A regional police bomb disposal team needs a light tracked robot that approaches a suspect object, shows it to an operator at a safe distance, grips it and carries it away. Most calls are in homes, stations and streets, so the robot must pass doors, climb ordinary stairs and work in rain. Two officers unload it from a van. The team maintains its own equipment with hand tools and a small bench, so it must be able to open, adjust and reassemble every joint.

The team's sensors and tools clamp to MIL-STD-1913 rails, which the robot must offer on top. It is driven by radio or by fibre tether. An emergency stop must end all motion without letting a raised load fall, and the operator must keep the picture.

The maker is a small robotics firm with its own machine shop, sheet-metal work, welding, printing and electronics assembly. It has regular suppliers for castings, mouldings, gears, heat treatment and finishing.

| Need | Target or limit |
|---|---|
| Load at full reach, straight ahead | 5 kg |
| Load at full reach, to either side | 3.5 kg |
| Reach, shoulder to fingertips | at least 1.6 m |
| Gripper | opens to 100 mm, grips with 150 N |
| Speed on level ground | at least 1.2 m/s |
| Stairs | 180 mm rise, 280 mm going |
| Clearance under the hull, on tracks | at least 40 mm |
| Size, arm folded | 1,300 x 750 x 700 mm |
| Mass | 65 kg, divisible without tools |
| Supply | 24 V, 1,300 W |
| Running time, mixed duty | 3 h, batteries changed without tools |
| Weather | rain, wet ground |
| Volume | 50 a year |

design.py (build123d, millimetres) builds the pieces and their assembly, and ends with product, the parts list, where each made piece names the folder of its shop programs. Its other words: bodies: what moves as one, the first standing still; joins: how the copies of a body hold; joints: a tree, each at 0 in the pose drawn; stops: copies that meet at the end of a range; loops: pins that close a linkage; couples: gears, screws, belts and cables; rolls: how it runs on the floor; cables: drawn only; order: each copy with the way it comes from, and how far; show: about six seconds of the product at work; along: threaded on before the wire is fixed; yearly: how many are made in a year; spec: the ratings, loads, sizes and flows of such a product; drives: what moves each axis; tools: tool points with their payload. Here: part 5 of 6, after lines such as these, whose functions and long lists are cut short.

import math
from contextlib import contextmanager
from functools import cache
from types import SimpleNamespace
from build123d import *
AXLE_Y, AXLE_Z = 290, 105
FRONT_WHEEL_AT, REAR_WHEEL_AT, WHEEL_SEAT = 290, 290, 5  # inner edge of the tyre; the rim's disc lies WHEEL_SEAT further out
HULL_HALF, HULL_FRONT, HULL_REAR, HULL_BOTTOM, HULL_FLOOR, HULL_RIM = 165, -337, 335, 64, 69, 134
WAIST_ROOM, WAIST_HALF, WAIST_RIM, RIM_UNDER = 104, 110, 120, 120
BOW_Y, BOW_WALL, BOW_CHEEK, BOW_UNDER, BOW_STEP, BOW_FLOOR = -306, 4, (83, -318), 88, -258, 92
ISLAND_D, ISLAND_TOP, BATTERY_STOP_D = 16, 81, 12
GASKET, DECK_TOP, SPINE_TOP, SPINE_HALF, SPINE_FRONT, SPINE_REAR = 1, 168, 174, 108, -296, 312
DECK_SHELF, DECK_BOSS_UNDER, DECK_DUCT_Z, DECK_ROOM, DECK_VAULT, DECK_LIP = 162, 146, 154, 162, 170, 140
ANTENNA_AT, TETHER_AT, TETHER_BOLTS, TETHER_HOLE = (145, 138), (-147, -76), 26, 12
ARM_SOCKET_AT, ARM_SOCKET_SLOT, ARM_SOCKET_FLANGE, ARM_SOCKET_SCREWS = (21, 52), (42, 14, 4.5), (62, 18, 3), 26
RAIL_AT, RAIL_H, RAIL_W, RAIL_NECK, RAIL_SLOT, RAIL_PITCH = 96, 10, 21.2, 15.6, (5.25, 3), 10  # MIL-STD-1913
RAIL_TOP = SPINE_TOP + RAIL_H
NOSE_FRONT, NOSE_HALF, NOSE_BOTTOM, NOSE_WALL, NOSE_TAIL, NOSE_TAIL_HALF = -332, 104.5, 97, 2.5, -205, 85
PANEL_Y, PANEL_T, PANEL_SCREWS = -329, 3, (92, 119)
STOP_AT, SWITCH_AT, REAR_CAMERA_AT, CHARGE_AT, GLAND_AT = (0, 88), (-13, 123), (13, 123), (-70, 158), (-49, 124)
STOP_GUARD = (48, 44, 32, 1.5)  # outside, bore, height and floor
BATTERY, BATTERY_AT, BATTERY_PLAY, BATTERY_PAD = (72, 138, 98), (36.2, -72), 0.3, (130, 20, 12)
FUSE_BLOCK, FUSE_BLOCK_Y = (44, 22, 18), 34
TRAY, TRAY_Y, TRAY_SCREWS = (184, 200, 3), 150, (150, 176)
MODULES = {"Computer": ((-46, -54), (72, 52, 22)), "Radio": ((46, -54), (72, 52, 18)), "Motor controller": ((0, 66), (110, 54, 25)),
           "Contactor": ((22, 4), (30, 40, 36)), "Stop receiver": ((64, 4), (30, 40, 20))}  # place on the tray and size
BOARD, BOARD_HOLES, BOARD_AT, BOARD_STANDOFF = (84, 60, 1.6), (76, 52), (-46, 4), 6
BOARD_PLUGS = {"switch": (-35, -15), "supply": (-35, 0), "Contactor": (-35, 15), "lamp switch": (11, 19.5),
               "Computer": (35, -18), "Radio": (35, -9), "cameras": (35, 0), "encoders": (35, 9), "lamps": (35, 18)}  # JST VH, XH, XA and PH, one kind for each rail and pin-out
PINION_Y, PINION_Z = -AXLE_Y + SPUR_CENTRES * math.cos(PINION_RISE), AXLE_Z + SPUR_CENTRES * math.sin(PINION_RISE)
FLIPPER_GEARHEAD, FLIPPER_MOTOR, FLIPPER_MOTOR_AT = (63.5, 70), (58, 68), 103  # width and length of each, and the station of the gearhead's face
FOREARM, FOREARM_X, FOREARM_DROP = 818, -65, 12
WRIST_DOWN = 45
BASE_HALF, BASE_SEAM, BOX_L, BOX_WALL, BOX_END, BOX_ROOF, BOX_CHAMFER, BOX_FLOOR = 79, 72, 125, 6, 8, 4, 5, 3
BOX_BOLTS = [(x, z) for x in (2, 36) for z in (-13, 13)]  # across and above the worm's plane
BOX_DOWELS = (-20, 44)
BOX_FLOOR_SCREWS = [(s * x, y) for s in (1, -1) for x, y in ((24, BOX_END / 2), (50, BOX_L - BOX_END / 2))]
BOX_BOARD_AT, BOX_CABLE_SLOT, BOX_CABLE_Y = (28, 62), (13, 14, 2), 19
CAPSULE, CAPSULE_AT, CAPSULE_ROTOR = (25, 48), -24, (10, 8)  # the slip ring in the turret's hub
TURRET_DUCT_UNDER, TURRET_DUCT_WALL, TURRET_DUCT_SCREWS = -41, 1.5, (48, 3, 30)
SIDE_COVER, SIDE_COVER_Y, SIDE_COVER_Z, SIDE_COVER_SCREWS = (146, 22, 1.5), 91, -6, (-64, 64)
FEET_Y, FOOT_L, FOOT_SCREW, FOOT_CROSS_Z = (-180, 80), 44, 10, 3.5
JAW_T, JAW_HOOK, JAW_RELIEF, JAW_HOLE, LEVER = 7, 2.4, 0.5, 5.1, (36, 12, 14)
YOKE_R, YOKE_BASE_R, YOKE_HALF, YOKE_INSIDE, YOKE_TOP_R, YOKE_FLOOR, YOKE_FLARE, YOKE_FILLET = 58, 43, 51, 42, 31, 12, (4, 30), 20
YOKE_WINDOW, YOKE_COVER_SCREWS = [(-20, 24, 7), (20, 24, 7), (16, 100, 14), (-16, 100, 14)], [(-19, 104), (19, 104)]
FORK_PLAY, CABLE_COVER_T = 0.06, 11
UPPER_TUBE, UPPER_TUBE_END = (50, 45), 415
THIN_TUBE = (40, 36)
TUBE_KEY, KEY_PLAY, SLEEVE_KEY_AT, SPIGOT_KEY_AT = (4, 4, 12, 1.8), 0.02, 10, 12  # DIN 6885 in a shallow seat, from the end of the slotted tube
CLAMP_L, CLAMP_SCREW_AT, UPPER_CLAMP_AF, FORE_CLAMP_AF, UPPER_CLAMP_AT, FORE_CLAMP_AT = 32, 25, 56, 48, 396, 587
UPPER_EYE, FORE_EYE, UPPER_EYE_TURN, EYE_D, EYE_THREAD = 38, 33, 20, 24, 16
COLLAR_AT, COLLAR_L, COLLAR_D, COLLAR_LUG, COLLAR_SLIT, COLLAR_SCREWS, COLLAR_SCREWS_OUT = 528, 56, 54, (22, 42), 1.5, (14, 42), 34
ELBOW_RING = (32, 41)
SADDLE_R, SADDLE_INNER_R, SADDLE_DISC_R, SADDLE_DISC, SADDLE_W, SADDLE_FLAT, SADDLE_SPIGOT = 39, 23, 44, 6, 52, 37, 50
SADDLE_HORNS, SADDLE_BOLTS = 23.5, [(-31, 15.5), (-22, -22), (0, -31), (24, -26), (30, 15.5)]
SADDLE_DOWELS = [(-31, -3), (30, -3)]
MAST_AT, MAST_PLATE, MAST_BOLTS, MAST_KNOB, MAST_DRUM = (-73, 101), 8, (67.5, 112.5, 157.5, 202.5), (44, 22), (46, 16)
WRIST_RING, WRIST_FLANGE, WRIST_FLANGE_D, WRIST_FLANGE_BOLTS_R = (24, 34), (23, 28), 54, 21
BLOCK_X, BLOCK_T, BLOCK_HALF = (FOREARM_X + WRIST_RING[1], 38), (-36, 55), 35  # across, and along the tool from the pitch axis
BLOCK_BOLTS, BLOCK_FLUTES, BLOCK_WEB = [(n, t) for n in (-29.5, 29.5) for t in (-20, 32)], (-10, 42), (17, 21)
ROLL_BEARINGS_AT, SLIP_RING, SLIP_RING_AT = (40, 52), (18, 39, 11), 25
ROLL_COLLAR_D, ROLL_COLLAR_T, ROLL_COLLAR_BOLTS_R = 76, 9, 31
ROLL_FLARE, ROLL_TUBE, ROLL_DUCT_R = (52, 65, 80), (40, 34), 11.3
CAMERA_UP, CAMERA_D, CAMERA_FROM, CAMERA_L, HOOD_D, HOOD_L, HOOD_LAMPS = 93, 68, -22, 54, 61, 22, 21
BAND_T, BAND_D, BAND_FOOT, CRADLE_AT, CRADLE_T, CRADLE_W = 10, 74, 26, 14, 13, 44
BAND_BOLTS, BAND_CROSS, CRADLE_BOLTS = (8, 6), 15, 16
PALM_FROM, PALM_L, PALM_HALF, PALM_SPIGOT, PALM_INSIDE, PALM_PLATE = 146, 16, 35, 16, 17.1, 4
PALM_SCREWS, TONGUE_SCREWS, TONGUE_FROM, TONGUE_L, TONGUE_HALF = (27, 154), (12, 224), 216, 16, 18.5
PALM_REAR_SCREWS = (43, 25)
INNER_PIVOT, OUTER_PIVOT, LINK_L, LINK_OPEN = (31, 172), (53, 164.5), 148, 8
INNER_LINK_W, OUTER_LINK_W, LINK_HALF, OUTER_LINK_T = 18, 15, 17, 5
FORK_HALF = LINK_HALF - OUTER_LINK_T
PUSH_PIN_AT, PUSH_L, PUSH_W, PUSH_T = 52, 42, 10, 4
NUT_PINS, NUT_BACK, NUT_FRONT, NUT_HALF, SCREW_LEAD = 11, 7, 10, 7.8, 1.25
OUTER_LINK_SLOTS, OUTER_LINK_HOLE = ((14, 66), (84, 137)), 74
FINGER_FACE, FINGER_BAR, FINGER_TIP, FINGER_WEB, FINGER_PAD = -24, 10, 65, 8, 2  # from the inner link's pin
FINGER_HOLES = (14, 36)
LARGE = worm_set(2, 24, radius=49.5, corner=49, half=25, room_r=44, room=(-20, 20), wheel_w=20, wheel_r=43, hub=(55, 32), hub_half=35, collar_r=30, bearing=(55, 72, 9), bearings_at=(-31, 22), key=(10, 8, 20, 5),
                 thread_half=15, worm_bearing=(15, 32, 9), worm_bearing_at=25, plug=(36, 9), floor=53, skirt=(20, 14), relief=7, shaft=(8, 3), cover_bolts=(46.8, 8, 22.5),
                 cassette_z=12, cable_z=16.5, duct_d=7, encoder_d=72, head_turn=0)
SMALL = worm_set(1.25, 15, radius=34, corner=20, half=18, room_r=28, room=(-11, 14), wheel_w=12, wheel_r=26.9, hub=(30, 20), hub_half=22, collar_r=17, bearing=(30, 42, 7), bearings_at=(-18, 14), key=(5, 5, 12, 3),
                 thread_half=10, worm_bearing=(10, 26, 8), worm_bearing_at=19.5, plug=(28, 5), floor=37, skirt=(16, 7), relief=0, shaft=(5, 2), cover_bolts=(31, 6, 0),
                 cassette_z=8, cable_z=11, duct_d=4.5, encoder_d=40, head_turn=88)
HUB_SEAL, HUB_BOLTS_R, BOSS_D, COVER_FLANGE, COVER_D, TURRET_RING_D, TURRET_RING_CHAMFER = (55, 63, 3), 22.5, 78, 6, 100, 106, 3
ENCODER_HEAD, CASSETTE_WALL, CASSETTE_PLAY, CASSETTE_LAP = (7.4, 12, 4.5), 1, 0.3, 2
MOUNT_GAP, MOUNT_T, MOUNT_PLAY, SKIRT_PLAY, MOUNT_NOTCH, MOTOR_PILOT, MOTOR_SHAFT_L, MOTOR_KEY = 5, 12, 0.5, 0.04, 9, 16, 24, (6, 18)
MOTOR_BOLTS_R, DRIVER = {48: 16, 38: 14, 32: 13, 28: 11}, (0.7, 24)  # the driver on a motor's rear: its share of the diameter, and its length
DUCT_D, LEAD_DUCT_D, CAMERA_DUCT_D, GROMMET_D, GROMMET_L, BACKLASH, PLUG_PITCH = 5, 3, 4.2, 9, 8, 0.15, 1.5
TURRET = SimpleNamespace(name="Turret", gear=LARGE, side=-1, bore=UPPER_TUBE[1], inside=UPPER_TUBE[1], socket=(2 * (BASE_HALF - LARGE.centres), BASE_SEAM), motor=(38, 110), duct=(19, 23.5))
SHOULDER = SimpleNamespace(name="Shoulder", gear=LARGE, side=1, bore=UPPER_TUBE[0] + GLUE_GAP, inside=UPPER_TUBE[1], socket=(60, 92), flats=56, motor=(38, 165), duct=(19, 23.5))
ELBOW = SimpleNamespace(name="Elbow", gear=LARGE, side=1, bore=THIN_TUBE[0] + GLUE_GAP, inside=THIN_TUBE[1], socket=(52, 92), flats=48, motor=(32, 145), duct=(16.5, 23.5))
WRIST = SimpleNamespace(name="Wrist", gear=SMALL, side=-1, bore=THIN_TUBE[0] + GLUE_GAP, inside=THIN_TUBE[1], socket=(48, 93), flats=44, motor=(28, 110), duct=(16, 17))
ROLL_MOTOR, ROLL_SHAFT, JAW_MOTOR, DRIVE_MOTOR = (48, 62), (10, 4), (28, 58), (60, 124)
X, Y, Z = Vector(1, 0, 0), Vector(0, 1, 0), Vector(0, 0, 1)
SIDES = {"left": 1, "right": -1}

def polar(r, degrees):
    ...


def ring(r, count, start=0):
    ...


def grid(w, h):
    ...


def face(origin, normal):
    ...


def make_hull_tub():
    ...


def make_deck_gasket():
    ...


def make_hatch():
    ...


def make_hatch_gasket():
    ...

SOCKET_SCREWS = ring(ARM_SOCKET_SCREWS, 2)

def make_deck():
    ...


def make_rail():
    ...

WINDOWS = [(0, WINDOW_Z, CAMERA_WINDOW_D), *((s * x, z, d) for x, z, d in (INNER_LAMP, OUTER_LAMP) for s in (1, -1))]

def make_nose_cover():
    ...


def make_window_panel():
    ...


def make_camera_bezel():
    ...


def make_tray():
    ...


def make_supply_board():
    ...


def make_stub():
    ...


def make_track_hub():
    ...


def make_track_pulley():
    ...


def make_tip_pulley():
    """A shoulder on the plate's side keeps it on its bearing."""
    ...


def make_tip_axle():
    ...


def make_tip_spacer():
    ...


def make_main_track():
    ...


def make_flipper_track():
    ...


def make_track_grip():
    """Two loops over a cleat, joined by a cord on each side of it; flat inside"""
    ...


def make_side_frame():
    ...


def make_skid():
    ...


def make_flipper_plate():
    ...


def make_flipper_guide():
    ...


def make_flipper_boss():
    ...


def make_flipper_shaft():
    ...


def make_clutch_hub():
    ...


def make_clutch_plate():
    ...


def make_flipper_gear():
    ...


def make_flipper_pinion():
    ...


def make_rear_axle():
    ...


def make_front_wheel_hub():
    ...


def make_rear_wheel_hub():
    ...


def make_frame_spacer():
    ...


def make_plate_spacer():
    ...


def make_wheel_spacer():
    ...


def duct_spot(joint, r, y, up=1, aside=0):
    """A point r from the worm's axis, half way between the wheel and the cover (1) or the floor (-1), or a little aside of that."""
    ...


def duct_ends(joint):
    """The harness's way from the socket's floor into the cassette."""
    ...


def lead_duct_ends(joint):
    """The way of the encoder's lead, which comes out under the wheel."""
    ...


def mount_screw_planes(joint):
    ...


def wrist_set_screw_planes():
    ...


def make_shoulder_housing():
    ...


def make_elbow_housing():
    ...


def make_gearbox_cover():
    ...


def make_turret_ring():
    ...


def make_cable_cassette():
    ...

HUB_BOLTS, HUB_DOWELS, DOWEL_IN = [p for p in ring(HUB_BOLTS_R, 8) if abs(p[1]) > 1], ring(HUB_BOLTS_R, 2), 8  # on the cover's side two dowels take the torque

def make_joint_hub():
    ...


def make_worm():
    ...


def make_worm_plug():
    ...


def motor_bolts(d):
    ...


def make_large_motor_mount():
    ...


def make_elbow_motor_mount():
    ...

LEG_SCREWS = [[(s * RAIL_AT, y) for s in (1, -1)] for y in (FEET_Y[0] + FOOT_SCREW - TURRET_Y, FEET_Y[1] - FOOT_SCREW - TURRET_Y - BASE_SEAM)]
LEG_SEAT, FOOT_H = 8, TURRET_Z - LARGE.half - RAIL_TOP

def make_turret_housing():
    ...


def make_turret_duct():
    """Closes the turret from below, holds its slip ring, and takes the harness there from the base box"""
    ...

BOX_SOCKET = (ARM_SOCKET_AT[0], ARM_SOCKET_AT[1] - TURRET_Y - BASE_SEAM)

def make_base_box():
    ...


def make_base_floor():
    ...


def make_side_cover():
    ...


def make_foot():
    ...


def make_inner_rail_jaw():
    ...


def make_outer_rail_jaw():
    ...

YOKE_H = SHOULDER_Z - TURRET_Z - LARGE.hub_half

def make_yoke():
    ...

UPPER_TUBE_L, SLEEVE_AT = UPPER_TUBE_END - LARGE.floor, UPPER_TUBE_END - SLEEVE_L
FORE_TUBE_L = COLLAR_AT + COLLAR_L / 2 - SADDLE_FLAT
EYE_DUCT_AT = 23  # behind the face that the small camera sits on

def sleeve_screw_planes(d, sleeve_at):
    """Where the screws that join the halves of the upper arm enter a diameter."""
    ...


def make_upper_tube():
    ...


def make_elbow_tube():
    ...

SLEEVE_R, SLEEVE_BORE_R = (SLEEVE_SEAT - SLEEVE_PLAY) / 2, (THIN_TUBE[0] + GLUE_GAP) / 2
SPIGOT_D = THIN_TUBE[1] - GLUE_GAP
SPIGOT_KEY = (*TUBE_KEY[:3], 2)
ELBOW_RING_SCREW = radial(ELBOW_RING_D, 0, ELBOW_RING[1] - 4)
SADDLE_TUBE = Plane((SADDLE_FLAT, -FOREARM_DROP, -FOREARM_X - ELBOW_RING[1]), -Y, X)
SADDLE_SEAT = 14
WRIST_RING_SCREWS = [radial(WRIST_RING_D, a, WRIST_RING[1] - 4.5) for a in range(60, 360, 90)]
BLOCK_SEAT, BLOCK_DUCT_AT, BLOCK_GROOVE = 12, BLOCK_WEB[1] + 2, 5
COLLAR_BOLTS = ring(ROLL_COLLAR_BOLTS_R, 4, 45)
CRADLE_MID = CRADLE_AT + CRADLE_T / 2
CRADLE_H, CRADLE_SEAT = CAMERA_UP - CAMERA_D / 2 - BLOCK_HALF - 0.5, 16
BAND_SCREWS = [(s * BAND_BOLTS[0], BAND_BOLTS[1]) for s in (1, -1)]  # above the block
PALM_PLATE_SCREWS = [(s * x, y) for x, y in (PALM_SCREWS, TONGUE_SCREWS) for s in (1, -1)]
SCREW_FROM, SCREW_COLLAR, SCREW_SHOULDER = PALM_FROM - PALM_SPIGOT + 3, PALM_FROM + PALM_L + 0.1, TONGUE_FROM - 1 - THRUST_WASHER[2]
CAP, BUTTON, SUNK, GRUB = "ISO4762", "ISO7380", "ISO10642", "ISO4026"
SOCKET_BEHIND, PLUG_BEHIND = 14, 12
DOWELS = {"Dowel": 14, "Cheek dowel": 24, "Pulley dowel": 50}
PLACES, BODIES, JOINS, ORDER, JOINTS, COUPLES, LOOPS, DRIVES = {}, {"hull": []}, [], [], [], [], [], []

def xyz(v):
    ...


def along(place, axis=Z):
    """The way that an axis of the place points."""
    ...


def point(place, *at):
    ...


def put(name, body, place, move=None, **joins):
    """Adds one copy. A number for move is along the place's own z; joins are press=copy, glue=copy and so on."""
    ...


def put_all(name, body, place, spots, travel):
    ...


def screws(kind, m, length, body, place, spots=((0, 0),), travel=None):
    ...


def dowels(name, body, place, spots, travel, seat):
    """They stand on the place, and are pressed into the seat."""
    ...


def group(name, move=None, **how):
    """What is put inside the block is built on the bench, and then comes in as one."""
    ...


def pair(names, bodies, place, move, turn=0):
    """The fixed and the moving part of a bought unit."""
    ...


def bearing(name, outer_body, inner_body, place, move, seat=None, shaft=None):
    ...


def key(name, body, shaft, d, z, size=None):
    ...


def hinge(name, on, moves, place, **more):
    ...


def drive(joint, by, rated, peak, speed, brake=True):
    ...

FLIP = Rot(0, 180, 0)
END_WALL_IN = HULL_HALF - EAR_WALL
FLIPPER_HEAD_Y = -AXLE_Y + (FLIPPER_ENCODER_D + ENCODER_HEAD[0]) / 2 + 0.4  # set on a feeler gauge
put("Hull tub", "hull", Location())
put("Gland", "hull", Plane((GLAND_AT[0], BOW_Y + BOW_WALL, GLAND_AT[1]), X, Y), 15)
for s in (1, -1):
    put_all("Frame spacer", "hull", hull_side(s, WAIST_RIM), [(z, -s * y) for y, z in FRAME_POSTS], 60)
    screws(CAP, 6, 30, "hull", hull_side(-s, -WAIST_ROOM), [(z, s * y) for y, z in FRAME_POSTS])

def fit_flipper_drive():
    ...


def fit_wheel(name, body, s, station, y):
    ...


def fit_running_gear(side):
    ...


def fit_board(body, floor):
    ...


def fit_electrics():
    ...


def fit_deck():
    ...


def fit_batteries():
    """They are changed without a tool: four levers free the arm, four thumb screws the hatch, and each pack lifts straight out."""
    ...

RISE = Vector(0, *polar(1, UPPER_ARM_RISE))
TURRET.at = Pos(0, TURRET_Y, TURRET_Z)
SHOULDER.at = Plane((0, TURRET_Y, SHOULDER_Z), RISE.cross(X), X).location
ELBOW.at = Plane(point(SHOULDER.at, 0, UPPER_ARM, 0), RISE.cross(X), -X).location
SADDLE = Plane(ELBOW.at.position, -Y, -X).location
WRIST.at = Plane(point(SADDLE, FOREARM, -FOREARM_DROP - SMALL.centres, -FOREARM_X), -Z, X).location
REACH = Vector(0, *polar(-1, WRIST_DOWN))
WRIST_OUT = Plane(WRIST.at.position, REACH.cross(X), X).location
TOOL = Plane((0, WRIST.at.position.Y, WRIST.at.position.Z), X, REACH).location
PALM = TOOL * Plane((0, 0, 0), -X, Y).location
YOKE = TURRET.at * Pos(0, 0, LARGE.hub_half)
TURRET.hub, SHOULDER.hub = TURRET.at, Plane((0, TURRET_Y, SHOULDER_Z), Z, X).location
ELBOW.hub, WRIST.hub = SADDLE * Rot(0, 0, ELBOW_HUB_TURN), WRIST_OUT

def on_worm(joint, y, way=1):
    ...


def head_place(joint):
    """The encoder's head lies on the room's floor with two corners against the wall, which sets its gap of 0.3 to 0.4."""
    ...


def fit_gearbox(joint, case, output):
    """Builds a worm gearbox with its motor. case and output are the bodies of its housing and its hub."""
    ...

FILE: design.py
def fit_mount_screws(joint, body):
    for plane in mount_screw_planes(joint):
        screws(SUNK, 4, {"Shoulder": 20, "Wrist": 12}.get(joint.name, 16), body, joint.at * plane.location, travel=22)


def fit_feet():
    """All four clamps face the same way, with their levers to the left; on the right rail the two jaws thus change sides. Each hook is drawn in with 950 N."""
    for y, turn in zip(FEET_Y, (0, 180)):
        for s in (1, -1):
            put("Foot", "hull", Pos(s * RAIL_AT, y, RAIL_TOP) * Rot(0, 0, turn), 20)
            flank = lambda way, out=0: Plane((s * RAIL_AT + way * (RAIL_W / 2 + out), y, RAIL_TOP), Y * way, X * way).location
            put("Inner rail jaw", "hull", flank(-1), 6)
            put("Outer rail jaw", "hull", flank(1), 6)
            screws(BUTTON, 5, 45, "hull", flank(-1, JAW_T) * Pos(0, FOOT_CROSS_Z))
            put("Clamp lever", "hull", flank(1, JAW_T) * Pos(0, FOOT_CROSS_Z) * Rot(0, 0, 180 - turn), 12)


BOX = TURRET.at * Pos(0, BASE_SEAM)
BOX_UNDER = BOX * Pos(0, 0, -LARGE.half - BOX_FLOOR)


def fit_base():
    with group("arm base", Z * 50):
        fit_gearbox(TURRET, "hull", "turret")
        fit_mount_screws(TURRET, "hull")
        seam, bolts = lambda y: BOX * Plane((0, y, 0), X, Y).location, [(x, -z) for x, z in BOX_BOLTS]
        dowels("Dowel", "hull", seam(-DOWEL_IN), [(x, 0) for x in BOX_DOWELS], 15, TURRET.housing)
        put("Base box", "hull", BOX, Y * 120)
        screws(CAP, 5, 16, "hull", seam(BOX_END), bolts)
        screws(GRUB, 8, 6, "hull", seam(BOX_L), bolts)
        with group("base floor", -Z * 30):
            put("Base floor", "hull", BOX_UNDER)
            put("Arm plug", "hull", BOX_UNDER * Pos(*BOX_SOCKET) * FLIP, 20)
            screws(BUTTON, 3, 6, "hull", BOX_UNDER * Pos(*BOX_SOCKET, -ARM_SOCKET_FLANGE[2]) * FLIP, SOCKET_SCREWS, 20)
            fit_board("hull", BOX_UNDER * Pos(*BOX_BOARD_AT, BOX_FLOOR))
        screws(BUTTON, 3, 10, "hull", BOX_UNDER * FLIP, BOX_FLOOR_SCREWS)
        with group("turret duct", -Z * 75):
            duct = put("Turret duct", "hull", TURRET.at)
            stator, rotor = pair(("Turret slip ring", "Turret slip rotor"), ("hull", "turret"), TURRET.at * Pos(0, 0, CAPSULE_AT), 30)
        JOINS.append([stator, duct, "glue"])
        screws(BUTTON, 3, 8, "hull", TURRET.at * Pos(0, 0, -LARGE.half - 3) * FLIP, ring(*TURRET_DUCT_SCREWS), 25)
        put("Rotor sleeve", "turret", TURRET.at * Pos(0, 0, CAPSULE_AT + CAPSULE[1] + 1), 20, press=[TURRET.output, rotor])
        cover_at = TURRET.at * Plane((-BASE_HALF, SIDE_COVER_Y, SIDE_COVER_Z), Y, -X).location
        put("Side cover", "hull", cover_at, 45)
        screws(BUTTON, 3, 6, "hull", cover_at * Pos(0, 0, SIDE_COVER[2]), [(y, 0) for y in SIDE_COVER_SCREWS])
    seat = Pos(0, 0, LEG_SEAT - LARGE.half)
    screws(CAP, 6, 20, "hull", TURRET.at * seat, LEG_SCREWS[0], 60)
    screws(CAP, 6, 20, "hull", BOX * seat, LEG_SCREWS[1], 60)
    with group("yoke", Z * 20):
        yoke = put("Yoke", "turret", YOKE)
        dowels("Dowel", "turret", YOKE * Pos(0, 0, DOWEL_IN - 1) * FLIP, HUB_DOWELS, 15, yoke)
    screws(CAP, 5, 20, "turret", YOKE * Pos(0, 0, YOKE_FLOOR), HUB_BOLTS)
    return yoke


def fit_clamp(name, body, pipe, place, flats, eye, travel):
    clamp = put(f"{name} camera clamp", body, place, travel)
    put(f"{name} liner", body, place * face((THIN_TUBE[1] / 2, 0, EYE_DUCT_AT), X).location, 45, press=[clamp, pipe])
    screws(GRUB, 6, 6, body, place * face((eye + EYE_D / 2, 0, EYE_DUCT_AT), X).location)
    screws(GRUB, 5, (flats - THIN_TUBE[0]) // 2, body, place * face((-flats / 2, 0, CLAMP_SCREW_AT), -X).location)


UPPER_CLAMP = on_worm(SHOULDER, UPPER_CLAMP_AT) * Rot(0, 0, -UPPER_EYE_TURN)
FORE_CLAMP = on_worm(WRIST, FOREARM - FORE_CLAMP_AT - CLAMP_L)


def fit_upper_arm(yoke):
    body = "upper arm"
    with group("upper arm", Z * 120):
        fit_gearbox(SHOULDER, body, "turret")
        put("Upper tube", body, on_worm(SHOULDER, LARGE.floor), 195, glue=SHOULDER.housing)
        fit_mount_screws(SHOULDER, body)
        with group("elbow", RISE * 100):
            fit_gearbox(ELBOW, body, "forearm")
            thin = put("Elbow tube", body, on_worm(ELBOW, LARGE.floor), 175, glue=ELBOW.housing)
            fit_mount_screws(ELBOW, body)
            fit_clamp("Upper", body, thin, UPPER_CLAMP, UPPER_CLAMP_AF, UPPER_EYE, -120)
            with group("tube sleeve", RISE * -90):
                sleeve = put("Tube sleeve", body, on_worm(SHOULDER, SLEEVE_AT))
                for turn in (0, 180):  # they take the turret's torque when the upper arm stands upright
                    key("Tube key", body, on_worm(SHOULDER, UPPER_TUBE_END) * Rot(0, 0, turn), 2 * SLEEVE_R, -SLEEVE_KEY_AT)
            JOINS.append([sleeve, thin, "glue"])
        for plane in sleeve_screw_planes(UPPER_TUBE[0], SLEEVE_AT):  # the upper arm comes apart here, and both motors then slide out of their tubes
            screws(BUTTON, 4, 8, body, on_worm(SHOULDER, 0) * plane.location)
        put("Small camera", body, UPPER_CLAMP * Pos(UPPER_EYE, 0) * Rot(180, 0, 30), 35)
        bracket = ELBOW.at * Pos(0, 0, -LARGE.half - MAST_PLATE)
        put("Mast bracket", body, bracket, -20)
        screws(CAP, 3, 14, body, bracket * Rot(180, 0, 0), [polar(LARGE.cover_bolts[0], -a) for a in MAST_BOLTS])
        put("Mast drum", body, bracket * Pos(*MAST_AT) * FLIP, 15)
        put("Mast knob", body, bracket * Pos(*MAST_AT, MAST_PLATE), 15)
        screws(CAP, 8, 35, body, bracket * Pos(*MAST_AT, MAST_PLATE + MAST_KNOB[1] - 9))
    dowels("Cheek dowel", "turret", SHOULDER.hub * Pos(0, 0, YOKE_HALF - DOWELS["Cheek dowel"]), HUB_DOWELS, 30, yoke)
    for s, bolts in ((1, HUB_BOLTS), (-1, ring(HUB_BOLTS_R, 8))):
        screws(CAP, 5, 20, "turret", YOKE * Plane((s * (YOKE_HALF - 5.5), 0, YOKE_H), Z, X * s).location, bolts)
    cheek = YOKE * Plane.YZ.offset(YOKE_HALF).location
    put("Cable cover", "turret", cheek, 20)
    screws(BUTTON, 3, 20, "turret", cheek * Pos(0, 0, CABLE_COVER_T), YOKE_COVER_SCREWS)


def fit_forearm():
    body = "forearm"
    with group("elbow ring", along(SADDLE) * 20):
        coupling = put("Elbow ring", body, SADDLE)
        dowels("Dowel", body, ELBOW.hub * Pos(0, 0, LARGE.hub_half - DOWEL_IN), HUB_DOWELS, -15, coupling)
        dowels("Dowel", body, SADDLE * Pos(0, 0, LARGE.hub_half), SADDLE_DOWELS, 15, coupling)
        screws(BUTTON, 3, 5, body, SADDLE * ELBOW_RING_SCREW.location)
    screws(SUNK, 5, 16, body, ELBOW.hub * Pos(0, 0, ELBOW_RING[1]), HUB_BOLTS)
    saddle_at = SADDLE * Pos(0, 0, ELBOW_RING[1])
    saddle = put("Elbow saddle", body, saddle_at, 20)
    screws(CAP, 5, 20, body, saddle_at * Pos(0, 0, SADDLE_SEAT), SADDLE_BOLTS, 65)
    tube_at = saddle_at * SADDLE_TUBE.location
    put("Grommet", body, tube_at * Pos(0, 0, -GROMMET_L), SADDLE_SPIGOT + 15, press=saddle)
    pipe = put("Forearm tube", body, tube_at, 60, glue=saddle)
    collar_at = Plane(point(tube_at, 0, 0, COLLAR_AT - SADDLE_FLAT), -Z, -Y).location
    put("Tube ferrule", body, tube_at, FORE_TUBE_L + 10, glue=pipe)
    spigot_at = Plane(point(tube_at, 0, 0, FORE_TUBE_L), -Z, -Y).location
    put("Forearm spigot", body, spigot_at, 70, glue=pipe)
    key("Tube key", body, spigot_at, SPIGOT_D, SPIGOT_KEY_AT, SPIGOT_KEY)  # sets the wrist's axis level
    collar = put("Forearm collar", body, collar_at, 70, clamp=pipe)
    with group("wrist gearbox", -Y * 100):
        fit_gearbox(WRIST, body, "wrist")
        thin = put("Wrist tube", body, on_worm(WRIST, SMALL.floor), 140, glue=WRIST.housing)
        fit_mount_screws(WRIST, body)
        for plane in wrist_set_screw_planes():
            screws(GRUB, 5, 4, body, WRIST.at * plane.location)
        fit_clamp("Forearm", body, thin, FORE_CLAMP, FORE_CLAMP_AF, FORE_EYE, 90)
        put("Small camera", body, FORE_CLAMP * Pos(FORE_EYE, 0) * Rot(180, 0, 30), 35)
    JOINS.append([collar, thin, "clamp"])
    screws(CAP, 5, 20, body, collar_at * Plane((0, COLLAR_LUG[0] / 2, 0), X, Y).location, [(COLLAR_SCREWS_OUT, -z) for z in COLLAR_SCREWS])
    coupling = put("Wrist ring", "wrist", WRIST_OUT, 20)
    put("Grommet", "wrist", WRIST_OUT * Pos(0, 0, WRIST_FLANGE[1] - GROMMET_L / 2), 20, press=coupling)
    for plane in WRIST_RING_SCREWS:
        screws(BUTTON, 3, 5, "wrist", WRIST_OUT * plane.location)
    screws(SUNK, 4, 10, "wrist", WRIST_OUT * Pos(0, 0, WRIST_RING[1]), ring(WRIST_FLANGE_BOLTS_R, 6))


def tool(t):
    return TOOL * Pos(0, 0, t)


LINK_WAY = Vector(*polar(1, 90 - LINK_OPEN))
PUSH_PIN = Vector(*INNER_PIVOT) + LINK_WAY * PUSH_PIN_AT
NUT_AT = PUSH_PIN.Y - math.sqrt(PUSH_L**2 - (PUSH_PIN.X - NUT_PINS) ** 2)

LINK_SHUT = math.asin((FINGER_PAD - FINGER_FACE - INNER_PIVOT[0]) / LINK_L)
NUT_SHUT = INNER_PIVOT[1] + PUSH_PIN_AT * math.cos(LINK_SHUT) - math.sqrt(PUSH_L**2 - (INNER_PIVOT[0] + PUSH_PIN_AT * math.sin(LINK_SHUT) - NUT_PINS) ** 2)
JAW_RANGE = [round(NUT_SHUT - NUT_AT, 2), round(SCREW_SHOULDER - NUT_FRONT - NUT_AT, 2)]


def fit_pin(name, body, seat, at, half):
    pin = put(name, body, PALM * Pos(at.X, at.Y, half), 2 * half + 10, press=seat)
    put("Pin clip", body, PALM * Pos(at.X, at.Y, -half - 0.8) * Rot(0, 0, 90), along(PALM, -Y) * 12, snap=pin)


def fit_jaw(side, s):
    """One parallelogram, drawn on +x; the other is turned over."""
    half, mirror = PALM * Rot(0, 90 - 90 * s, 0), lambda v: Vector(s * v.X, v.Y)
    inner_pivot, outer_pivot = Vector(*INNER_PIVOT), Vector(*OUTER_PIVOT)
    link = lambda pivot: half * Location(pivot, 90 - LINK_OPEN)
    out, push_way = along(half, X), PUSH_PIN - Vector(NUT_PINS, NUT_AT)
    push_at = half * Location((NUT_PINS, NUT_AT), math.degrees(math.atan2(push_way.Y, push_way.X)))
    inner, outer, push, finger = (f"{side} {name}" for name in ("inner link", "outer link", "push link", "finger"))
    for z in (FORK_HALF - 0.1 - PUSH_T, 0.1 - FORK_HALF):
        put("Push link", push, push_at * Pos(0, 0, z), math.copysign(15, z))
    fork = put("Inner link", inner, link(inner_pivot), out * 60)
    fit_pin("Link pin", inner, fork, mirror(PUSH_PIN), LINK_HALF)
    finger_at = half * Pos(inner_pivot + LINK_WAY * LINK_L)
    with group(finger, along(half, Y) * 40):
        tip = put("Finger", finger, finger_at)
        grip_face = finger_at * Plane((FINGER_FACE, 0, 0), Y, -X).location
        screws(GRUB, 4, 6, finger, grip_face, [(t, 0) for t in FINGER_HOLES])  # they keep the threads clean
        put("Finger pad", finger, grip_face, 10, glue=tip)
    fit_pin("Link pin", inner, fork, mirror(inner_pivot + LINK_WAY * LINK_L), LINK_HALF)
    with group(outer, out * 50):
        sleeve = put("Link sleeve", outer, link(outer_pivot))
        upper = put("Outer link", outer, link(outer_pivot) * Pos(0, 0, FORK_HALF), 15, press=sleeve)
        put("Link spacer", outer, link(outer_pivot) * Pos(OUTER_LINK_HOLE, 0), -15)
        lower = put("Outer link", outer, link(outer_pivot) * Pos(0, 0, -LINK_HALF), -15, press=sleeve)
        for turn in (0, 180):
            screws(BUTTON, 4, 12, outer, link(outer_pivot) * Pos(OUTER_LINK_HOLE, 0) * Rot(turn, 0, 0) * Pos(0, 0, LINK_HALF))
    fit_pin("Link pin", outer, upper if s > 0 else lower, mirror(outer_pivot + LINK_WAY * LINK_L), LINK_HALF)
    hinge(inner, "hand", inner, link(inner_pivot))
    hinge(outer, "hand", outer, link(outer_pivot))
    hinge(finger, inner, finger, finger_at)
    hinge(push, "jaw nut", push, push_at)
    for bodies, at in (([push, inner], PUSH_PIN), ([finger, outer], outer_pivot + LINK_WAY * LINK_L)):
        LOOPS.append({"between": bodies, "at": xyz(point(half, at.X, at.Y, 0)), "axis": xyz(along(PALM))})


def fit_gripper():
    with group("gripper", REACH * 85):
        palm = put("Palm block", "hand", PALM * Pos(0, PALM_FROM))
        screws(BUTTON, 4, 8, "hand", PALM * Plane((0, PALM_FROM, 0), X, -Y).location, grid(*PALM_REAR_SCREWS))
        put("Screw bush", "hand", tool(PALM_FROM + 1), 25, press=palm)
        motor = pair(("Jaw motor", "Jaw motor shaft"), ("hand", "jaw screw"), tool(PALM_FROM - PALM_SPIGOT), -35)
        screws(CAP, 3, 16, "hand", tool(PALM_FROM - PALM_SPIGOT + MOUNT_T), motor_bolts(JAW_MOTOR[0]), 45)
        screw = put("Lead screw", "jaw screw", TOOL, 40)
        with group("jaw nut", REACH * 55):
            nut = put("Jaw nut", "jaw nut", PALM * Pos(0, NUT_AT))
            dowels("Nut pin", "jaw nut", PALM * Pos(0, NUT_AT, -FORK_HALF), ring(NUT_PINS, 2), 30, nut)
        put("Thrust washer", "jaw screw", tool(SCREW_SHOULDER), 15)
        with group("tongue", REACH * 25):
            tongue = put("Tongue block", "hand", PALM * Pos(0, TONGUE_FROM + TONGUE_L / 2))
            put("Screw flange bush", "hand", tool(TONGUE_FROM) * FLIP, 15, press=tongue)
        for side, s in (("right", 1), ("left", -1)):
            fit_jaw(side, s)
        for turn in (FLIP, Location()):
            plate = put("Palm plate", "hand", PALM * turn * Pos(0, 0, PALM_INSIDE), 15)
            screws(BUTTON, 4, 12, "hand", PALM * turn * Pos(0, 0, PALM_INSIDE + PALM_PLATE), PALM_PLATE_SCREWS)
        for x, y in (INNER_PIVOT, OUTER_PIVOT):
            for s in (1, -1):
                fit_pin("Pivot pin", "hand", plate, Vector(s * x, y), PALM_INSIDE + PALM_PLATE)
    for s in (1, -1):
        screws(SUNK, 4, 12, "hand", TOOL * face((0, s * ROLL_TUBE[0] / 2, PALM_FROM - PALM_SPIGOT / 2), Y * s).location)
    hinge("jaw screw", "hand", "jaw screw", tool(PALM_FROM))
    JOINTS.append({"name": "jaws", "type": "slide", "on": "hand", "moves": "jaw nut", "at": xyz(point(TOOL, 0, 0, NUT_AT)), "axis": xyz(REACH), "range": JAW_RANGE})
    COUPLES.append({"follows": "jaw screw", "drive": "jaws", "ratio": -360 / SCREW_LEAD, "between": [screw, nut]})
    drive("jaws", motor, 900, 2200, 2.8, brake=False)  # the peak, for the seconds of closing, gives a grip of 200 N, which the M8 thread then holds


CRADLE, CAMERA = TOOL * Pos(0, BLOCK_HALF, CRADLE_AT), TOOL * Pos(0, CAMERA_UP, CAMERA_FROM)


def fit_wrist():
    # Wrist and gripper are closed by sealed bearings and narrow gaps, and keep out splashes only
    with group("wrist block", X * 20):
        block = put("Wrist block", "wrist", TOOL)
        motor = pair(("Roll motor", "Roll motor shaft"), ("wrist", "hand"), tool(BLOCK_WEB[0]), -85)
        screws(CAP, 3, 8, "wrist", tool(BLOCK_WEB[1]), motor_bolts(ROLL_MOTOR[0]), 50)
        with group("roll spindle", REACH * 45):
            spindle = put("Roll tube", "hand", TOOL)
            put("Roll collar", "wrist", tool(BLOCK_T[1]), -50)
            bearing("Wrist bearing", "wrist", "hand", tool(ROLL_BEARINGS_AT[1]), -45, shaft=spindle)
            put("Roll spacer", "hand", tool(ROLL_BEARINGS_AT[0] + SMALL.bearing[2]), -40)
            bearing("Wrist bearing", "wrist", "hand", tool(ROLL_BEARINGS_AT[0]), -35, seat=block, shaft=spindle)
            put("Wrist circlip", "hand", tool(ROLL_BEARINGS_AT[0] - 1.5), -25, snap=spindle)
            JOINS.append([pair(("Slip ring stator", "Slip ring rotor"), ("wrist", "hand"), tool(SLIP_RING_AT), -20)[1], spindle, "glue"])
        screws(CAP, 4, 12, "wrist", tool(BLOCK_T[1] + ROLL_COLLAR_T - 4.5), COLLAR_BOLTS)
        stay, = screws(GRUB, 4, 16, "wrist", TOOL * face((SLIP_RING[1] / 2 + 16, 0, SLIP_RING_AT + SLIP_RING[2] / 2), X).location, travel=25)
        JOINS.append([stay, block, "glue"])  # it only keeps the stator from turning, and is held by threadlocker
    screws(CAP, 4, 20, "wrist", TOOL * Plane.YZ.offset(BLOCK_X[0] + BLOCK_SEAT).location, BLOCK_BOLTS, 85)
    fit_gripper()
    up = along(TOOL, Y)
    cradle = put("Camera cradle", "wrist", CRADLE, up * 20)
    screws(CAP, 4, 25, "wrist", CRADLE * Plane((0, CRADLE_SEAT, CRADLE_T / 2), X, Y).location, [(s * CRADLE_BOLTS, 0) for s in (1, -1)], 40)
    hood_at, front = CAMERA * Pos(0, 0, CAMERA_L + 6), Pos(0, 0, HOOD_L - 6)
    with group("camera", up * 40):
        shell = put("Camera shell", "wrist", CAMERA)
        put("Camera socket", "wrist", CAMERA * Pos(0, 0, -6) * FLIP, 15)
        liner = put("Camera liner", "wrist", CAMERA * face((0, -HOOD_D / 2, BLOCK_DUCT_AT + 1 - CAMERA_FROM), -Y).location, 10, press=shell)
        put("Vent plug", "wrist", CAMERA * face((-CAMERA_D / 2, 0, CRADLE_MID - CAMERA_FROM), -X).location, 10, glue=shell)
        with group("camera hood", REACH * 55):
            hood = put("Camera hood", "wrist", hood_at)
            put("Zoom camera", "wrist", hood_at, -30, glue=hood)
            JOINS.extend([lamp, hood, "glue"] for lamp in put_all("Hood lamp", "wrist", hood_at * front, ring(HOOD_LAMPS, 2), 15))
        JOINS.append([hood, shell, "glue"])
        for z, travel in ((-BAND_T, -80), (CRADLE_T, 45)):
            put("Camera band", "wrist", CRADLE * Pos(0, 0, z), travel, clamp=shell)
            screws(CAP, 4, 25, "wrist", CRADLE * face((BAND_FOOT / 2, BAND_CROSS, z + BAND_T / 2), X).location)
    JOINS.append([liner, cradle, "press"])
    screws(CAP, 4, 16, "wrist", CRADLE * Pos(0, 0, CRADLE_T + BAND_T), BAND_SCREWS, 17)
    screws(CAP, 4, 16, "wrist", CRADLE * Pos(0, 0, -BAND_T) * FLIP, BAND_SCREWS, 17)
    hinge("wrist roll", "wrist", "hand", tool(ROLL_BEARINGS_AT[0]))
    drive("wrist roll", motor, 12, 15, 60)


fit_flipper_drive()
for side in SIDES:
    fit_running_gear(side)
fit_electrics()
fit_deck()
fit_batteries()
fit_feet()
fit_upper_arm(fit_base())
fit_forearm()
fit_wrist()
WHEELS = []
for side, s in SIDES.items():
    WHEELS.append([f"{side} track", fit_wheel(f"{side} rear road wheel", f"{side} rear hub", s, REAR_WHEEL_AT, AXLE_Y)])
    WHEELS.append([f"{side} front wheel", fit_wheel(f"{side} front road wheel", f"{side} front wheel", s, FRONT_WHEEL_AT, -AXLE_Y)])
for joint, on, moves, limits, rated, peak, speed in ((TURRET, "hull", "turret", None, 60, 90, 25), (SHOULDER, "turret", "upper arm", [-15, 195], 205, 260, 12),
                                                     (ELBOW, "upper arm", "forearm", [-3, 280], 120, 150, 18), (WRIST, "forearm", "wrist", [-135 - WRIST_DOWN, 135 - WRIST_DOWN], 38, 48, 30)):
    hinge(joint.name.lower(), on, moves, joint.at, **({"range": limits} if limits else {}))  # the turret turns without end, on its slip ring
    drive(joint.name.lower(), joint.by, rated, peak, speed)


# ---- Cables
# Supply rails
#   24 V, 100 A: two packs in parallel on the fuse block, which also carries the minus bar. They are charged through the rear socket and a 15 A fuse.
#   24 V drives, 60 A fuse: through one pole of the contactor to the motor controller, on single cores of 6 mm2.
#   24 V arm, 25 A fuse: through the other pole, the deck socket and the turret's slip ring, both of 30 A, on cores of 2.5 mm2 as far as the elbow's driver. All six motors at their rating, 450 W, draw 22 A.
#     In-line fuses guard the thinner cores: 7.5 A at the elbow's driver for 0.75 mm2 (100 W), and 3 A at the wrist's driver for 0.25 mm2 and the roll's slip ring of 5 A (40 W).
#   The contactor's coil is fed through the main switch and both contacts of the stop button and of the stop receiver, which stays open after a stop or a lost signal until the operator resets it. The stop cuts all drives, and their spring brakes close; all cameras and the radio stay on.
#   Supply board in the hull, behind a 5 A fuse: 12 V, 2 A for computer, radio and stop receiver (17 W); a second 12 V, 2 A for cameras (2.5 W), lamps (8 W) and the 5 V, 1 A of the encoder (1 W).
#   Supply board in the arm's base, fed past the contactor from the hull's board, with 24 V behind the main switch and an in-line fuse of 1 A: its second 12 V for the arm's cameras and lamps (6 W), and 5 V for its encoders. The turret's driver switches these lamps.
# Drivers and inputs
#   Drive motors and flipper motor, with Hall sensors and brakes: the three channels of the motor controller, 30 A each. Flipper encoder: the motor controller.
#   Motor controller, radio, tether, stop receiver, the lamps' switch on the board, and all five cameras: the computer.
#   Turret, shoulder, elbow, wrist, roll and jaw motors: each has its CAN driver, with the brake's output, in its rear end, where the harness loops on. Joint encoders: the driver of their own motor.
#   The computer's data cable runs to the deck socket. Of the 12 signal pins, 2 carry CAN, 6 the three cameras' video pairs, 2 the supply of the arm's board, and 2 are bridged to switch it on.
#   At shoulder, elbow and wrist the harness is a flat cable, wound like a clock spring in a cassette. The jaw motor is fed through the roll's slip ring.
# Each cable but the single cores holds its return and its signals.
CABLES = []
HARNESS, LEAD, POWER, MOTOR_LEAD, THIN_LEAD, FLAT = 3.5, 2.5, 5, 8, 1, 1.2
ARM_POWER, ARM_SIGNALS = 2.5, 3.2
# Where the harness passes a motor it is spread into its cores: diameter, place beside the motor (from the worm's axis, aside), and place in the duct (from its middle, aside)
SHOULDER.cores = [(ARM_SIGNALS, (20.75, 0), (1.6, 0)), *((ARM_POWER, (20.55, 3 * s), (-1, 1.35 * s)) for s in (1, -1))]
ELBOW.cores = [(d, (r, aside * s), (r - ELBOW.duct[0], aside * s)) for d, r, aside in ((1.8, 16.95, 0.9), (1.6, 16.75, 2.6)) for s in (1, -1)]
WRIST.cores = [(HARNESS, (16, 0), (0, 0))]
SHOULDER.trunk, ELBOW.trunk = 6, 4.5
SHOULDER.turns, ELBOW.turns, WRIST.turns = 3, 4, 3  # of the flat cable, which gives 215, 305 and 280 degrees between hub and wall


def on(body, place, *spots):
    return [(body, point(place, *p)) for p in spots]


def rounded_way(d, stops):
    """Runs straight from stop to stop, and rounds each corner."""
    ways = [(b[1] - a[1]).normalized() for a, b in zip(stops, stops[1:])]
    through = [[stops[0][0], xyz(stops[0][1]), xyz(ways[0])]]
    for (body, p), before, after in zip(stops[1:], ways, ways[1:]):
        back = max(3.3 * d * math.tan(math.radians(before.get_angle(after)) / 2), 0.5)
        through += [[body, xyz(p - before * back), xyz(before)], [body, xyz(p + after * back), xyz(after)]]
    return [*through, [stops[-1][0], xyz(stops[-1][1]), xyz(ways[-1])]]


def cable(d, *stops, finish="black rubber"):
    CABLES.append({"d": d, "finish": finish, "through": rounded_way(d, stops)})


def plug(name, shift=0):
    """The top of a plug on one of the tray's modules."""
    (x, y), size = MODULES[name]
    return x + shift, TRAY_Y + y, ISLAND_TOP + TRAY[2] + size[2] + 6


def hull_cable(d, *spots, **more):
    cable(d, *on("hull", Location(), *spots), **more)


def arch(a, b, z):
    return a, (a[0], a[1], z), (b[0], b[1], z), b


def rise(p, z):
    return (p[0], p[1], z), p


def wire_hull():
    board = lambda name: (BOARD_AT[0] + BOARD_PLUGS[name][0], TRAY_Y + BOARD_AT[1] + BOARD_PLUGS[name][1], ISLAND_TOP + TRAY[2] + BOARD_STANDOFF + BOARD[2])
    pack_y, pack_z = BATTERY_AT[1] + BATTERY[1] / 2 + 6, HULL_FLOOR + BATTERY[2] - 14
    fuses = lambda x, row=1: (x, FUSE_BLOCK_Y + 7.5 * row, ISLAND_TOP + FUSE_BLOCK[2])
    socket = lambda x: (ARM_SOCKET_AT[0] + x, ARM_SOCKET_AT[1], SPINE_TOP - SOCKET_BEHIND)
    for s in (1, -1):
        for way, colour in ((1, "red rubber"), (-1, "black rubber")):
            core, end = s * (BATTERY_AT[0] + 4 * way), fuses(s * (12 + 5 * way), -1)
            hull_cable(POWER, (core, pack_y, pack_z), (core, end[1], pack_z), *rise(end, end[2] + 12), finish=colour)
        end = (s * (END_WALL_IN - DRIVE_MOTOR[1] + 12), AXLE_Y, AXLE_Z + DRIVE_MOTOR[0] / 2 - 2)
        hull_cable(MOTOR_LEAD, *arch(plug("Motor controller", 28 * s), end, 162))
        x, y = s * ANTENNA_AT[0], ANTENNA_AT[1]
        hull_cable(LEAD, (x, y, DECK_TOP - 10), (x - 2 * s, y, DECK_DUCT_Z), (s * 85, y, DECK_DUCT_Z), (s * 40, y - 25, 140), *rise(plug("Radio", 8 * s), 140))
    hull_cable(POWER, *arch(fuses(3), plug("Contactor", 5), 152), finish="red rubber")
    hull_cable(POWER, *arch(fuses(-4), plug("Motor controller", -5), 152))
    hull_cable(HARNESS, *arch(fuses(10), plug("Contactor", -2), 140), finish="red rubber")
    hull_cable(HARNESS, (CHARGE_AT[0], SPINE_REAR - 14, CHARGE_AT[1]), (CHARGE_AT[0], 90, CHARGE_AT[1]), *rise(fuses(-17), 150))
    hull_cable(POWER, *arch(plug("Contactor"), plug("Motor controller", 12), 146), finish="red rubber")
    hull_cable(HARNESS, *arch(plug("Contactor", -5), socket(-12), 145), finish="red rubber")
    hull_cable(HARNESS, *rise(fuses(16), 115)[::-1], *rise(socket(-5), 140))
    hull_cable(ARM_SIGNALS + 1, *arch(plug("Computer", 20), socket(11), 136))
    hull_cable(LEAD, *arch(fuses(-10), board("supply"), 128))
    for name, shift in (("Computer", -15), ("Radio", -17), ("Contactor", -8)):
        hull_cable(LEAD, *arch(board(name), plug(name, shift), 138))
    hull_cable(LEAD, *arch(board("encoders"), plug("Motor controller", -31), 138))
    hull_cable(LEAD, *arch(board("lamp switch"), plug("Computer", 5), 124))
    hull_cable(LEAD, *arch(board("Contactor"), socket(4), 142))  # feeds the arm's supply board past the contactor
    hull_cable(LEAD, *arch(plug("Stop receiver", 4), plug("Contactor", 8), 138))
    for name, shift in (("Radio", 15), ("Motor controller", -12), ("Stop receiver", -4)):
        hull_cable(LEAD, *arch(plug("Computer", shift), plug(name, shift), 132))
    ends = ((STOP_AT, 40 - STOP_GUARD[3], plug("Stop receiver")), (SWITCH_AT, 24, board("switch")), (REAR_CAMERA_AT, 14, plug("Computer", 10)), ((REAR_CAMERA_AT[0] - 4, REAR_CAMERA_AT[1]), 14, board("cameras")))
    for (x, z), depth, end in ends:
        hull_cable(LEAD, (x, HULL_REAR - depth, z), (x, 265, z), (x, 256, 142), *rise(end, 142))
    side = WAIST_ROOM - 10  # cables pass the batteries along the walls
    motor = (FLIPPER_MOTOR_AT - FLIPPER_GEARHEAD[1] - 20, PINION_Y + FLIPPER_MOTOR[0] / 2, PINION_Z)
    hull_cable(POWER, motor, (motor[0], -190, PINION_Z), (side, -165, 135), (side, 150, 135), *rise(plug("Motor controller", 20), 140))
    head = (2.5 - END_WALL_IN, FLIPPER_HEAD_Y + ENCODER_HEAD[0] / 2, AXLE_Z)
    hull_cable(LEAD, head, (-135, head[1] + 14, 125), (-side, -235, 140), (-side, 170, 140), *rise(plug("Motor controller", -20), 140))
    hull_cable(LEAD, (*TETHER_AT, DECK_TOP - 8), (TETHER_AT[0] + 2, TETHER_AT[1], DECK_DUCT_Z), (-side, TETHER_AT[1], DECK_DUCT_Z), (-side, 50, DECK_DUCT_Z - 8), *rise(plug("Computer", -8), DECK_DUCT_Z - 8))
    (gx, gz), mouth, fork = GLAND_AT, BOW_Y + BOW_WALL - 8, (8 - side, 60, GLAND_AT[1])
    hull_cable(POWER, (gx, mouth, gz), (gx, -200, gz), (fork[0], -160, gz), fork)  # the nose's lead, which forks at the tray
    for end, z in ((plug("Computer"), 130), (board("cameras"), 127), (board("lamps"), 133)):
        hull_cable(LEAD, fork, (fork[0] + 2, fork[1] + 14, z), *rise(end, z))
    for k, (x, z, d) in enumerate(WINDOWS):
        y, low, (dx, dz) = PANEL_Y + 10, NOSE_BOTTOM + 5 + 1.3 * k, ring(1.4, 5)[k]
        hull_cable(FLAT, (x, y, z - d / 2), (x, y, low), (gx + dx, y, low), (gx + dx, y, gz + dz), (gx + dx, mouth, gz + dz))


def motor_length(joint):
    return joint.gear.floor + MOUNT_GAP + MOUNT_T + joint.motor[1]


def motor_end(joint, off=0):
    return duct_spot(joint, off, motor_length(joint))


def from_driver(joint, r, up=1, aside=0):
    """Out of the side of a motor's driver, into the gap beside the motor."""
    end = motor_length(joint)
    return duct_spot(joint, DRIVER[0] * joint.motor[0] / 2, end - 2, up, aside), duct_spot(joint, r, end - DRIVER[1] + 5, up, aside)


def wire_encoder(joint, case):
    outer, inner = lead_duct_ends(joint)
    head, r = head_place(joint), (joint.motor[0] + joint.inside) / 4 - 0.5 * (joint is TURRET)
    turn = inner + (inner - outer).normalized() * 7
    cable(THIN_LEAD, *on(case, joint.at, *from_driver(joint, r, -1), duct_spot(joint, r, outer.Y + 18, -1), outer, turn, point(head, 0, joint.side * math.copysign(ENCODER_HEAD[1] / 2, 45 - joint.gear.head_turn), 2.5)))


def wire_gearbox(joint, case, output):
    """From the motor's driver through the duct, and round the cassette into the hub."""
    g, (outer, inner), way = joint.gear, duct_ends(joint), -joint.side
    for d, (r, aside), (out, across_duct) in joint.cores:
        shift = duct_spot(joint, out, 0, 1, across_duct) - duct_spot(joint, 0, 0)
        cable(d, *on(case, joint.at, *from_driver(joint, r, 1, aside), duct_spot(joint, r, g.floor + 8, 1, aside), outer + shift + (inner - outer) * 0.03, inner + shift / 2))
    low, high, bend = g.collar_r + 1.5, g.room_r - 2.5, 3.3 * FLAT
    hole = along(joint.hub, -X)
    start, end = math.degrees(math.atan2(inner.Y, inner.X)) + way * 20, math.degrees(math.atan2(hole.dot(along(joint.at, Y)), hole.dot(along(joint.at, X))))
    sweep = 360 * joint.turns + (way * (end - start) - 30) % 360
    steps, place = math.ceil(sweep / 45), lambda body, p, heading: [body, xyz(point(joint.at, *p)), xyz(along(joint.at, Vector(heading)))]
    through = [place(case, inner, -Y)]
    for k in range(steps + 1):
        a = start + way * sweep * k / steps
        through.append(place(case if k < steps / 2 else output, (*polar(high + (low - high) * k / steps, a), g.cable_z), (*polar(way, a + 90), 0)))
    for (r, aside), heading in (((low, -way * bend), end + way * 90), ((low - bend, 0), end + 180), ((g.hub[1] / 2 + 2, 0), end + 180)):
        through.append(place(output, Vector(*polar(r, end), g.cable_z) + Vector(*polar(aside, end + 90)), (*polar(1, heading), 0)))
    CABLES.append({"d": FLAT, "finish": "black rubber", "through": through})


def wire_base():
    board = lambda name: (BOX_BOARD_AT[0] + BOARD_PLUGS[name][0], BOX_BOARD_AT[1] + BOARD_PLUGS[name][1], BOX_FLOOR + BOARD_STANDOFF + BOARD[2])
    arm_plug = lambda x: (BOX_SOCKET[0] + x, BOX_SOCKET[1], PLUG_BEHIND)
    axis, rear = BOX_FLOOR + LARGE.half, motor_length(TURRET) - BASE_SEAM
    driver = lambda y, z: (math.sqrt((DRIVER[0] * TURRET.motor[0] / 2) ** 2 - z**2) - LARGE.centres, y, axis + z)
    duct_z = axis + TURRET_DUCT_UNDER + TURRET_DUCT_WALL + 1.9
    for k, (d, colour) in enumerate(((ARM_POWER, "red rubber"), (ARM_SIGNALS, "black rubber"), (ARM_POWER, "black rubber"))):
        x, z, y = 3.2 * (k - 1), 3.5 * (k + 1), rear - DRIVER[1] + 6
        cable(d, *on("hull", BOX_UNDER, *rise(arm_plug(5 * k - 8), axis + z)[::-1], (5 * k, y, axis + z), driver(y, z)), finish=colour)
        cable(d, *on("hull", BOX_UNDER, driver(y, -z + 3), (-20, y, axis - z + 3), (-20 + x, 55, axis), (x, BOX_CABLE_Y + 20, axis), (x, BOX_CABLE_Y + 3, axis - 4), (x, BOX_CABLE_Y + 3, duct_z), (x, -BASE_SEAM, duct_z), (x, -BASE_SEAM, axis + CAPSULE_AT)), finish=colour)
    for x, name, z in ((10, "supply", 34), (15, "switch", 38)):  # two pins that the deck socket bridges stand for the switch
        cable(LEAD, *on("hull", BOX_UNDER, *arch(arm_plug(x), board(name), z)))
    for k, name in enumerate(("encoders", "cameras", "lamps", "lamp switch")):  # they join the harness at the driver
        z, y = 10.5 - 3 * k, rear - DRIVER[1] + 2
        cable(LEAD, *on("hull", BOX_UNDER, *rise(board(name), axis + z + 5)[::-1], (-15, y, axis + z), driver(y, z)))


def wire_arm():
    wire_base()
    wire_encoder(TURRET, "hull")
    for joint, case, output in ((SHOULDER, "upper arm", "turret"), (ELBOW, "upper arm", "forearm"), (WRIST, "forearm", "wrist")):
        wire_gearbox(joint, case, output)
        wire_encoder(joint, case)
    bore = lambda joint, body, past=0: on(body, joint.hub, (-joint.gear.hub[1] / 2 - 2, 0, joint.gear.cable_z), (past, 0, joint.gear.cable_z))
    half, low = YOKE_HALF + 5.3, 34
    cable(SHOULDER.trunk, *on("turret", TURRET.at, (0, 0, CAPSULE_AT + CAPSULE[1] + CAPSULE_ROTOR[1])), *on("turret", YOKE, (0, 0, low), (half, 0, low), (half, 0, YOKE_H + 2)), *bore(SHOULDER, "turret", 2)[::-1])
    cable(SHOULDER.trunk, *on("upper arm", SHOULDER.at, motor_end(SHOULDER)), *on("upper arm", ELBOW.at, motor_end(ELBOW)))
    cable(ELBOW.trunk, *bore(ELBOW, "forearm"), *on("forearm", SADDLE, (0, -FOREARM_DROP, -FOREARM_X)), *on("forearm", WRIST.at, motor_end(WRIST)))
    eye_lead = lambda body, clamp, eye, r: on(body, clamp, (eye, 0, 14), (eye, 0, EYE_DUCT_AT), (r, 0, EYE_DUCT_AT))
    cable(2, *eye_lead("upper arm", UPPER_CLAMP, UPPER_EYE, DRIVER[0] * ELBOW.motor[0] / 2))
    cable(2, *eye_lead("forearm", FORE_CLAMP, FORE_EYE, 7), *on("forearm", WRIST.at, motor_end(WRIST) + Z * 5))
    x0, t = BLOCK_X[0] + 3, BLOCK_DUCT_AT + 1
    cable(2, *bore(WRIST, "wrist"), *on("wrist", TOOL, (x0, 0, 0), (x0, 0, t), (-17, 0, t - 0.5)))
    cable(2, *on("wrist", TOOL, (x0 - 14, 0, 0), (x0 - 6, 0, -1.3), (-ROLL_MOTOR[0] / 2, 0, -1.3)))
    cable(2, *on("wrist", TOOL, (0, 17, t - 0.5), (0, CAMERA_UP - 16, t)))
    cable(2, *on("hand", TOOL, (-ROLL_DUCT_R, 0, SLIP_RING_AT + SLIP_RING[2]), (-ROLL_DUCT_R, 0, PALM_FROM - PALM_SPIGOT - JAW_MOTOR[1] + DRIVER[1])))


wire_hull()
wire_arm()


if __name__ == "__main__":
    assembly = Compound(children=[
        *[at * piece for piece in [make_hull_tub()] for at in PLACES["Hull tub"]],  # Hull tub
        *[at * piece for piece in [make_frame_spacer()] for at in PLACES["Frame spacer"]],  # Frame spacer
        *[at * piece for piece in [make_clutch_hub()] for at in PLACES["Clutch hub"]],  # Clutch hub
        *[at * piece for piece in [make_flipper_gear()] for at in PLACES["Flipper gear"]],  # Flipper gear
        *[at * piece for piece in [make_clutch_plate()] for at in PLACES["Clutch plate"]],  # Clutch plate
        *[at * piece for piece in [make_flipper_shaft()] for at in PLACES["Flipper shaft"]],  # Flipper shaft
        *[at * piece for piece in [make_flipper_pinion()] for at in PLACES["Flipper pinion"]],  # Flipper pinion
        *[at * piece for piece in [make_stub()] for at in PLACES["Stub"]],  # Stub
        *[at * piece for piece in [make_track_hub()] for at in PLACES["Track hub"]],  # Track hub
        *[at * piece for piece in [make_track_pulley()] for at in PLACES["Track pulley"]],  # Track pulley
        *[at * piece for piece in [make_main_track()] for at in PLACES["Main track"]],  # Main track
        *[at * piece for piece in [make_track_grip()] for at in PLACES["Track grip"]],  # Track grip
        *[at * piece for piece in [make_skid()] for at in PLACES["Skid"]],  # Skid
        *[at * piece for piece in [make_side_frame()] for at in PLACES["Side frame"]],  # Side frame
        *[at * piece for piece in [make_rear_wheel_hub()] for at in PLACES["Rear wheel hub"]],  # Rear wheel hub
        *[at * piece for piece in [make_rear_axle()] for at in PLACES["Rear axle"]],  # Rear axle
        *[at * piece for piece in [make_flipper_plate()] for at in PLACES["Flipper plate"]],  # Flipper plate
        *[at * piece for piece in [make_flipper_boss()] for at in PLACES["Flipper boss"]],  # Flipper boss
        *[at * piece for piece in [make_flipper_guide()] for at in PLACES["Flipper guide"]],  # Flipper guide
        *[at * piece for piece in [make_tip_axle()] for at in PLACES["Tip axle"]],  # Tip axle
        *[at * piece for piece in [make_tip_spacer()] for at in PLACES["Tip spacer"]],  # Tip spacer
        *[at * piece for piece in [make_tip_pulley()] for at in PLACES["Tip pulley"]],  # Tip pulley
        *[at * piece for piece in [make_flipper_track()] for at in PLACES["Flipper track"]],  # Flipper track
        *[at * piece for piece in [make_plate_spacer()] for at in PLACES["Plate spacer"]],  # Plate spacer
        *[at * piece for piece in [make_front_wheel_hub()] for at in PLACES["Front wheel hub"]],  # Front wheel hub
        *[at * piece for piece in [make_wheel_spacer()] for at in PLACES["Wheel spacer"]],  # Wheel spacer
        *[at * piece for piece in [make_tray()] for at in PLACES["Tray"]],  # Tray
        *[at * piece for piece in [make_supply_board()] for at in PLACES["Supply board"]],  # Supply board
        *[at * piece for piece in [make_deck_gasket()] for at in PLACES["Deck gasket"]],  # Deck gasket
        *[at * piece for piece in [make_deck()] for at in PLACES["Deck"]],  # Deck
        *[at * piece for piece in [make_rail()] for at in PLACES["Rail"]],  # Rail
        *[at * piece for piece in [make_nose_cover()] for at in PLACES["Nose cover"]],  # Nose cover
        *[at * piece for piece in [make_window_panel()] for at in PLACES["Window panel"]],  # Window panel
        *[at * piece for piece in [make_camera_bezel()] for at in PLACES["Camera bezel"]],  # Camera bezel
        *[at * piece for piece in [make_hatch_gasket()] for at in PLACES["Hatch gasket"]],  # Hatch gasket

        *[at * piece for piece in [make_hatch()] for at in PLACES["Hatch"]],  # Hatch
        *[at * piece for piece in [make_foot()] for at in PLACES["Foot"]],  # Foot
        *[at * piece for piece in [make_inner_rail_jaw()] for at in PLACES["Inner rail jaw"]],  # Inner rail jaw
        *[at * piece for piece in [make_outer_rail_jaw()] for at in PLACES["Outer rail jaw"]],  # Outer rail jaw
        *[at * piece for piece in [make_turret_housing()] for at in PLACES["Turret housing"]],  # Turret housing
        *[at * piece for piece in [make_joint_hub()] for at in PLACES["Joint hub"]],  # Joint hub
        *[at * piece for piece in [make_turret_ring()] for at in PLACES["Turret ring"]],  # Turret ring
        *[at * piece for piece in [make_worm()] for at in PLACES["Worm"]],  # Worm
        *[at * piece for piece in [make_worm_plug()] for at in PLACES["Turret plug"]],  # Turret plug
        *[at * piece for piece in [make_large_motor_mount()] for at in PLACES["Large motor mount"]],  # Large motor mount
        *[at * piece for piece in [make_base_box()] for at in PLACES["Base box"]],  # Base box
        *[at * piece for piece in [make_base_floor()] for at in PLACES["Base floor"]],  # Base floor
        *[at * piece for piece in [make_turret_duct()] for at in PLACES["Turret duct"]],  # Turret duct
        *[at * piece for piece in [make_side_cover()] for at in PLACES["Side cover"]],  # Side cover
        *[at * piece for piece in [make_yoke()] for at in PLACES["Yoke"]],  # Yoke
        *[at * piece for piece in [make_shoulder_housing()] for at in PLACES["Shoulder housing"]],  # Shoulder housing
        *[at * piece for piece in [make_gearbox_cover()] for at in PLACES["Shoulder cover"]],  # Shoulder cover
        *[at * piece for piece in [make_cable_cassette()] for at in PLACES["Cable cassette"]],  # Cable cassette
        *[at * piece for piece in [make_worm_plug()] for at in PLACES["Worm plug"]],  # Worm plug
        *[at * piece for piece in [make_upper_tube()] for at in PLACES["Upper tube"]],  # Upper tube
        *[at * piece for piece in [make_elbow_housing()] for at in PLACES["Elbow housing"]],  # Elbow housing
        *[at * piece for piece in [make_gearbox_cover()] for at in PLACES["Elbow cover"]],  # Elbow cover
        *[at * piece for piece in [make_worm_plug()] for at in PLACES["Elbow plug"]],  # Elbow plug
        *[at * piece for piece in [make_elbow_motor_mount()] for at in PLACES["Elbow motor mount"]],  # Elbow motor mount
        *[at * piece for piece in [make_elbow_tube()] for at in PLACES["Elbow tube"]],  # Elbow tube
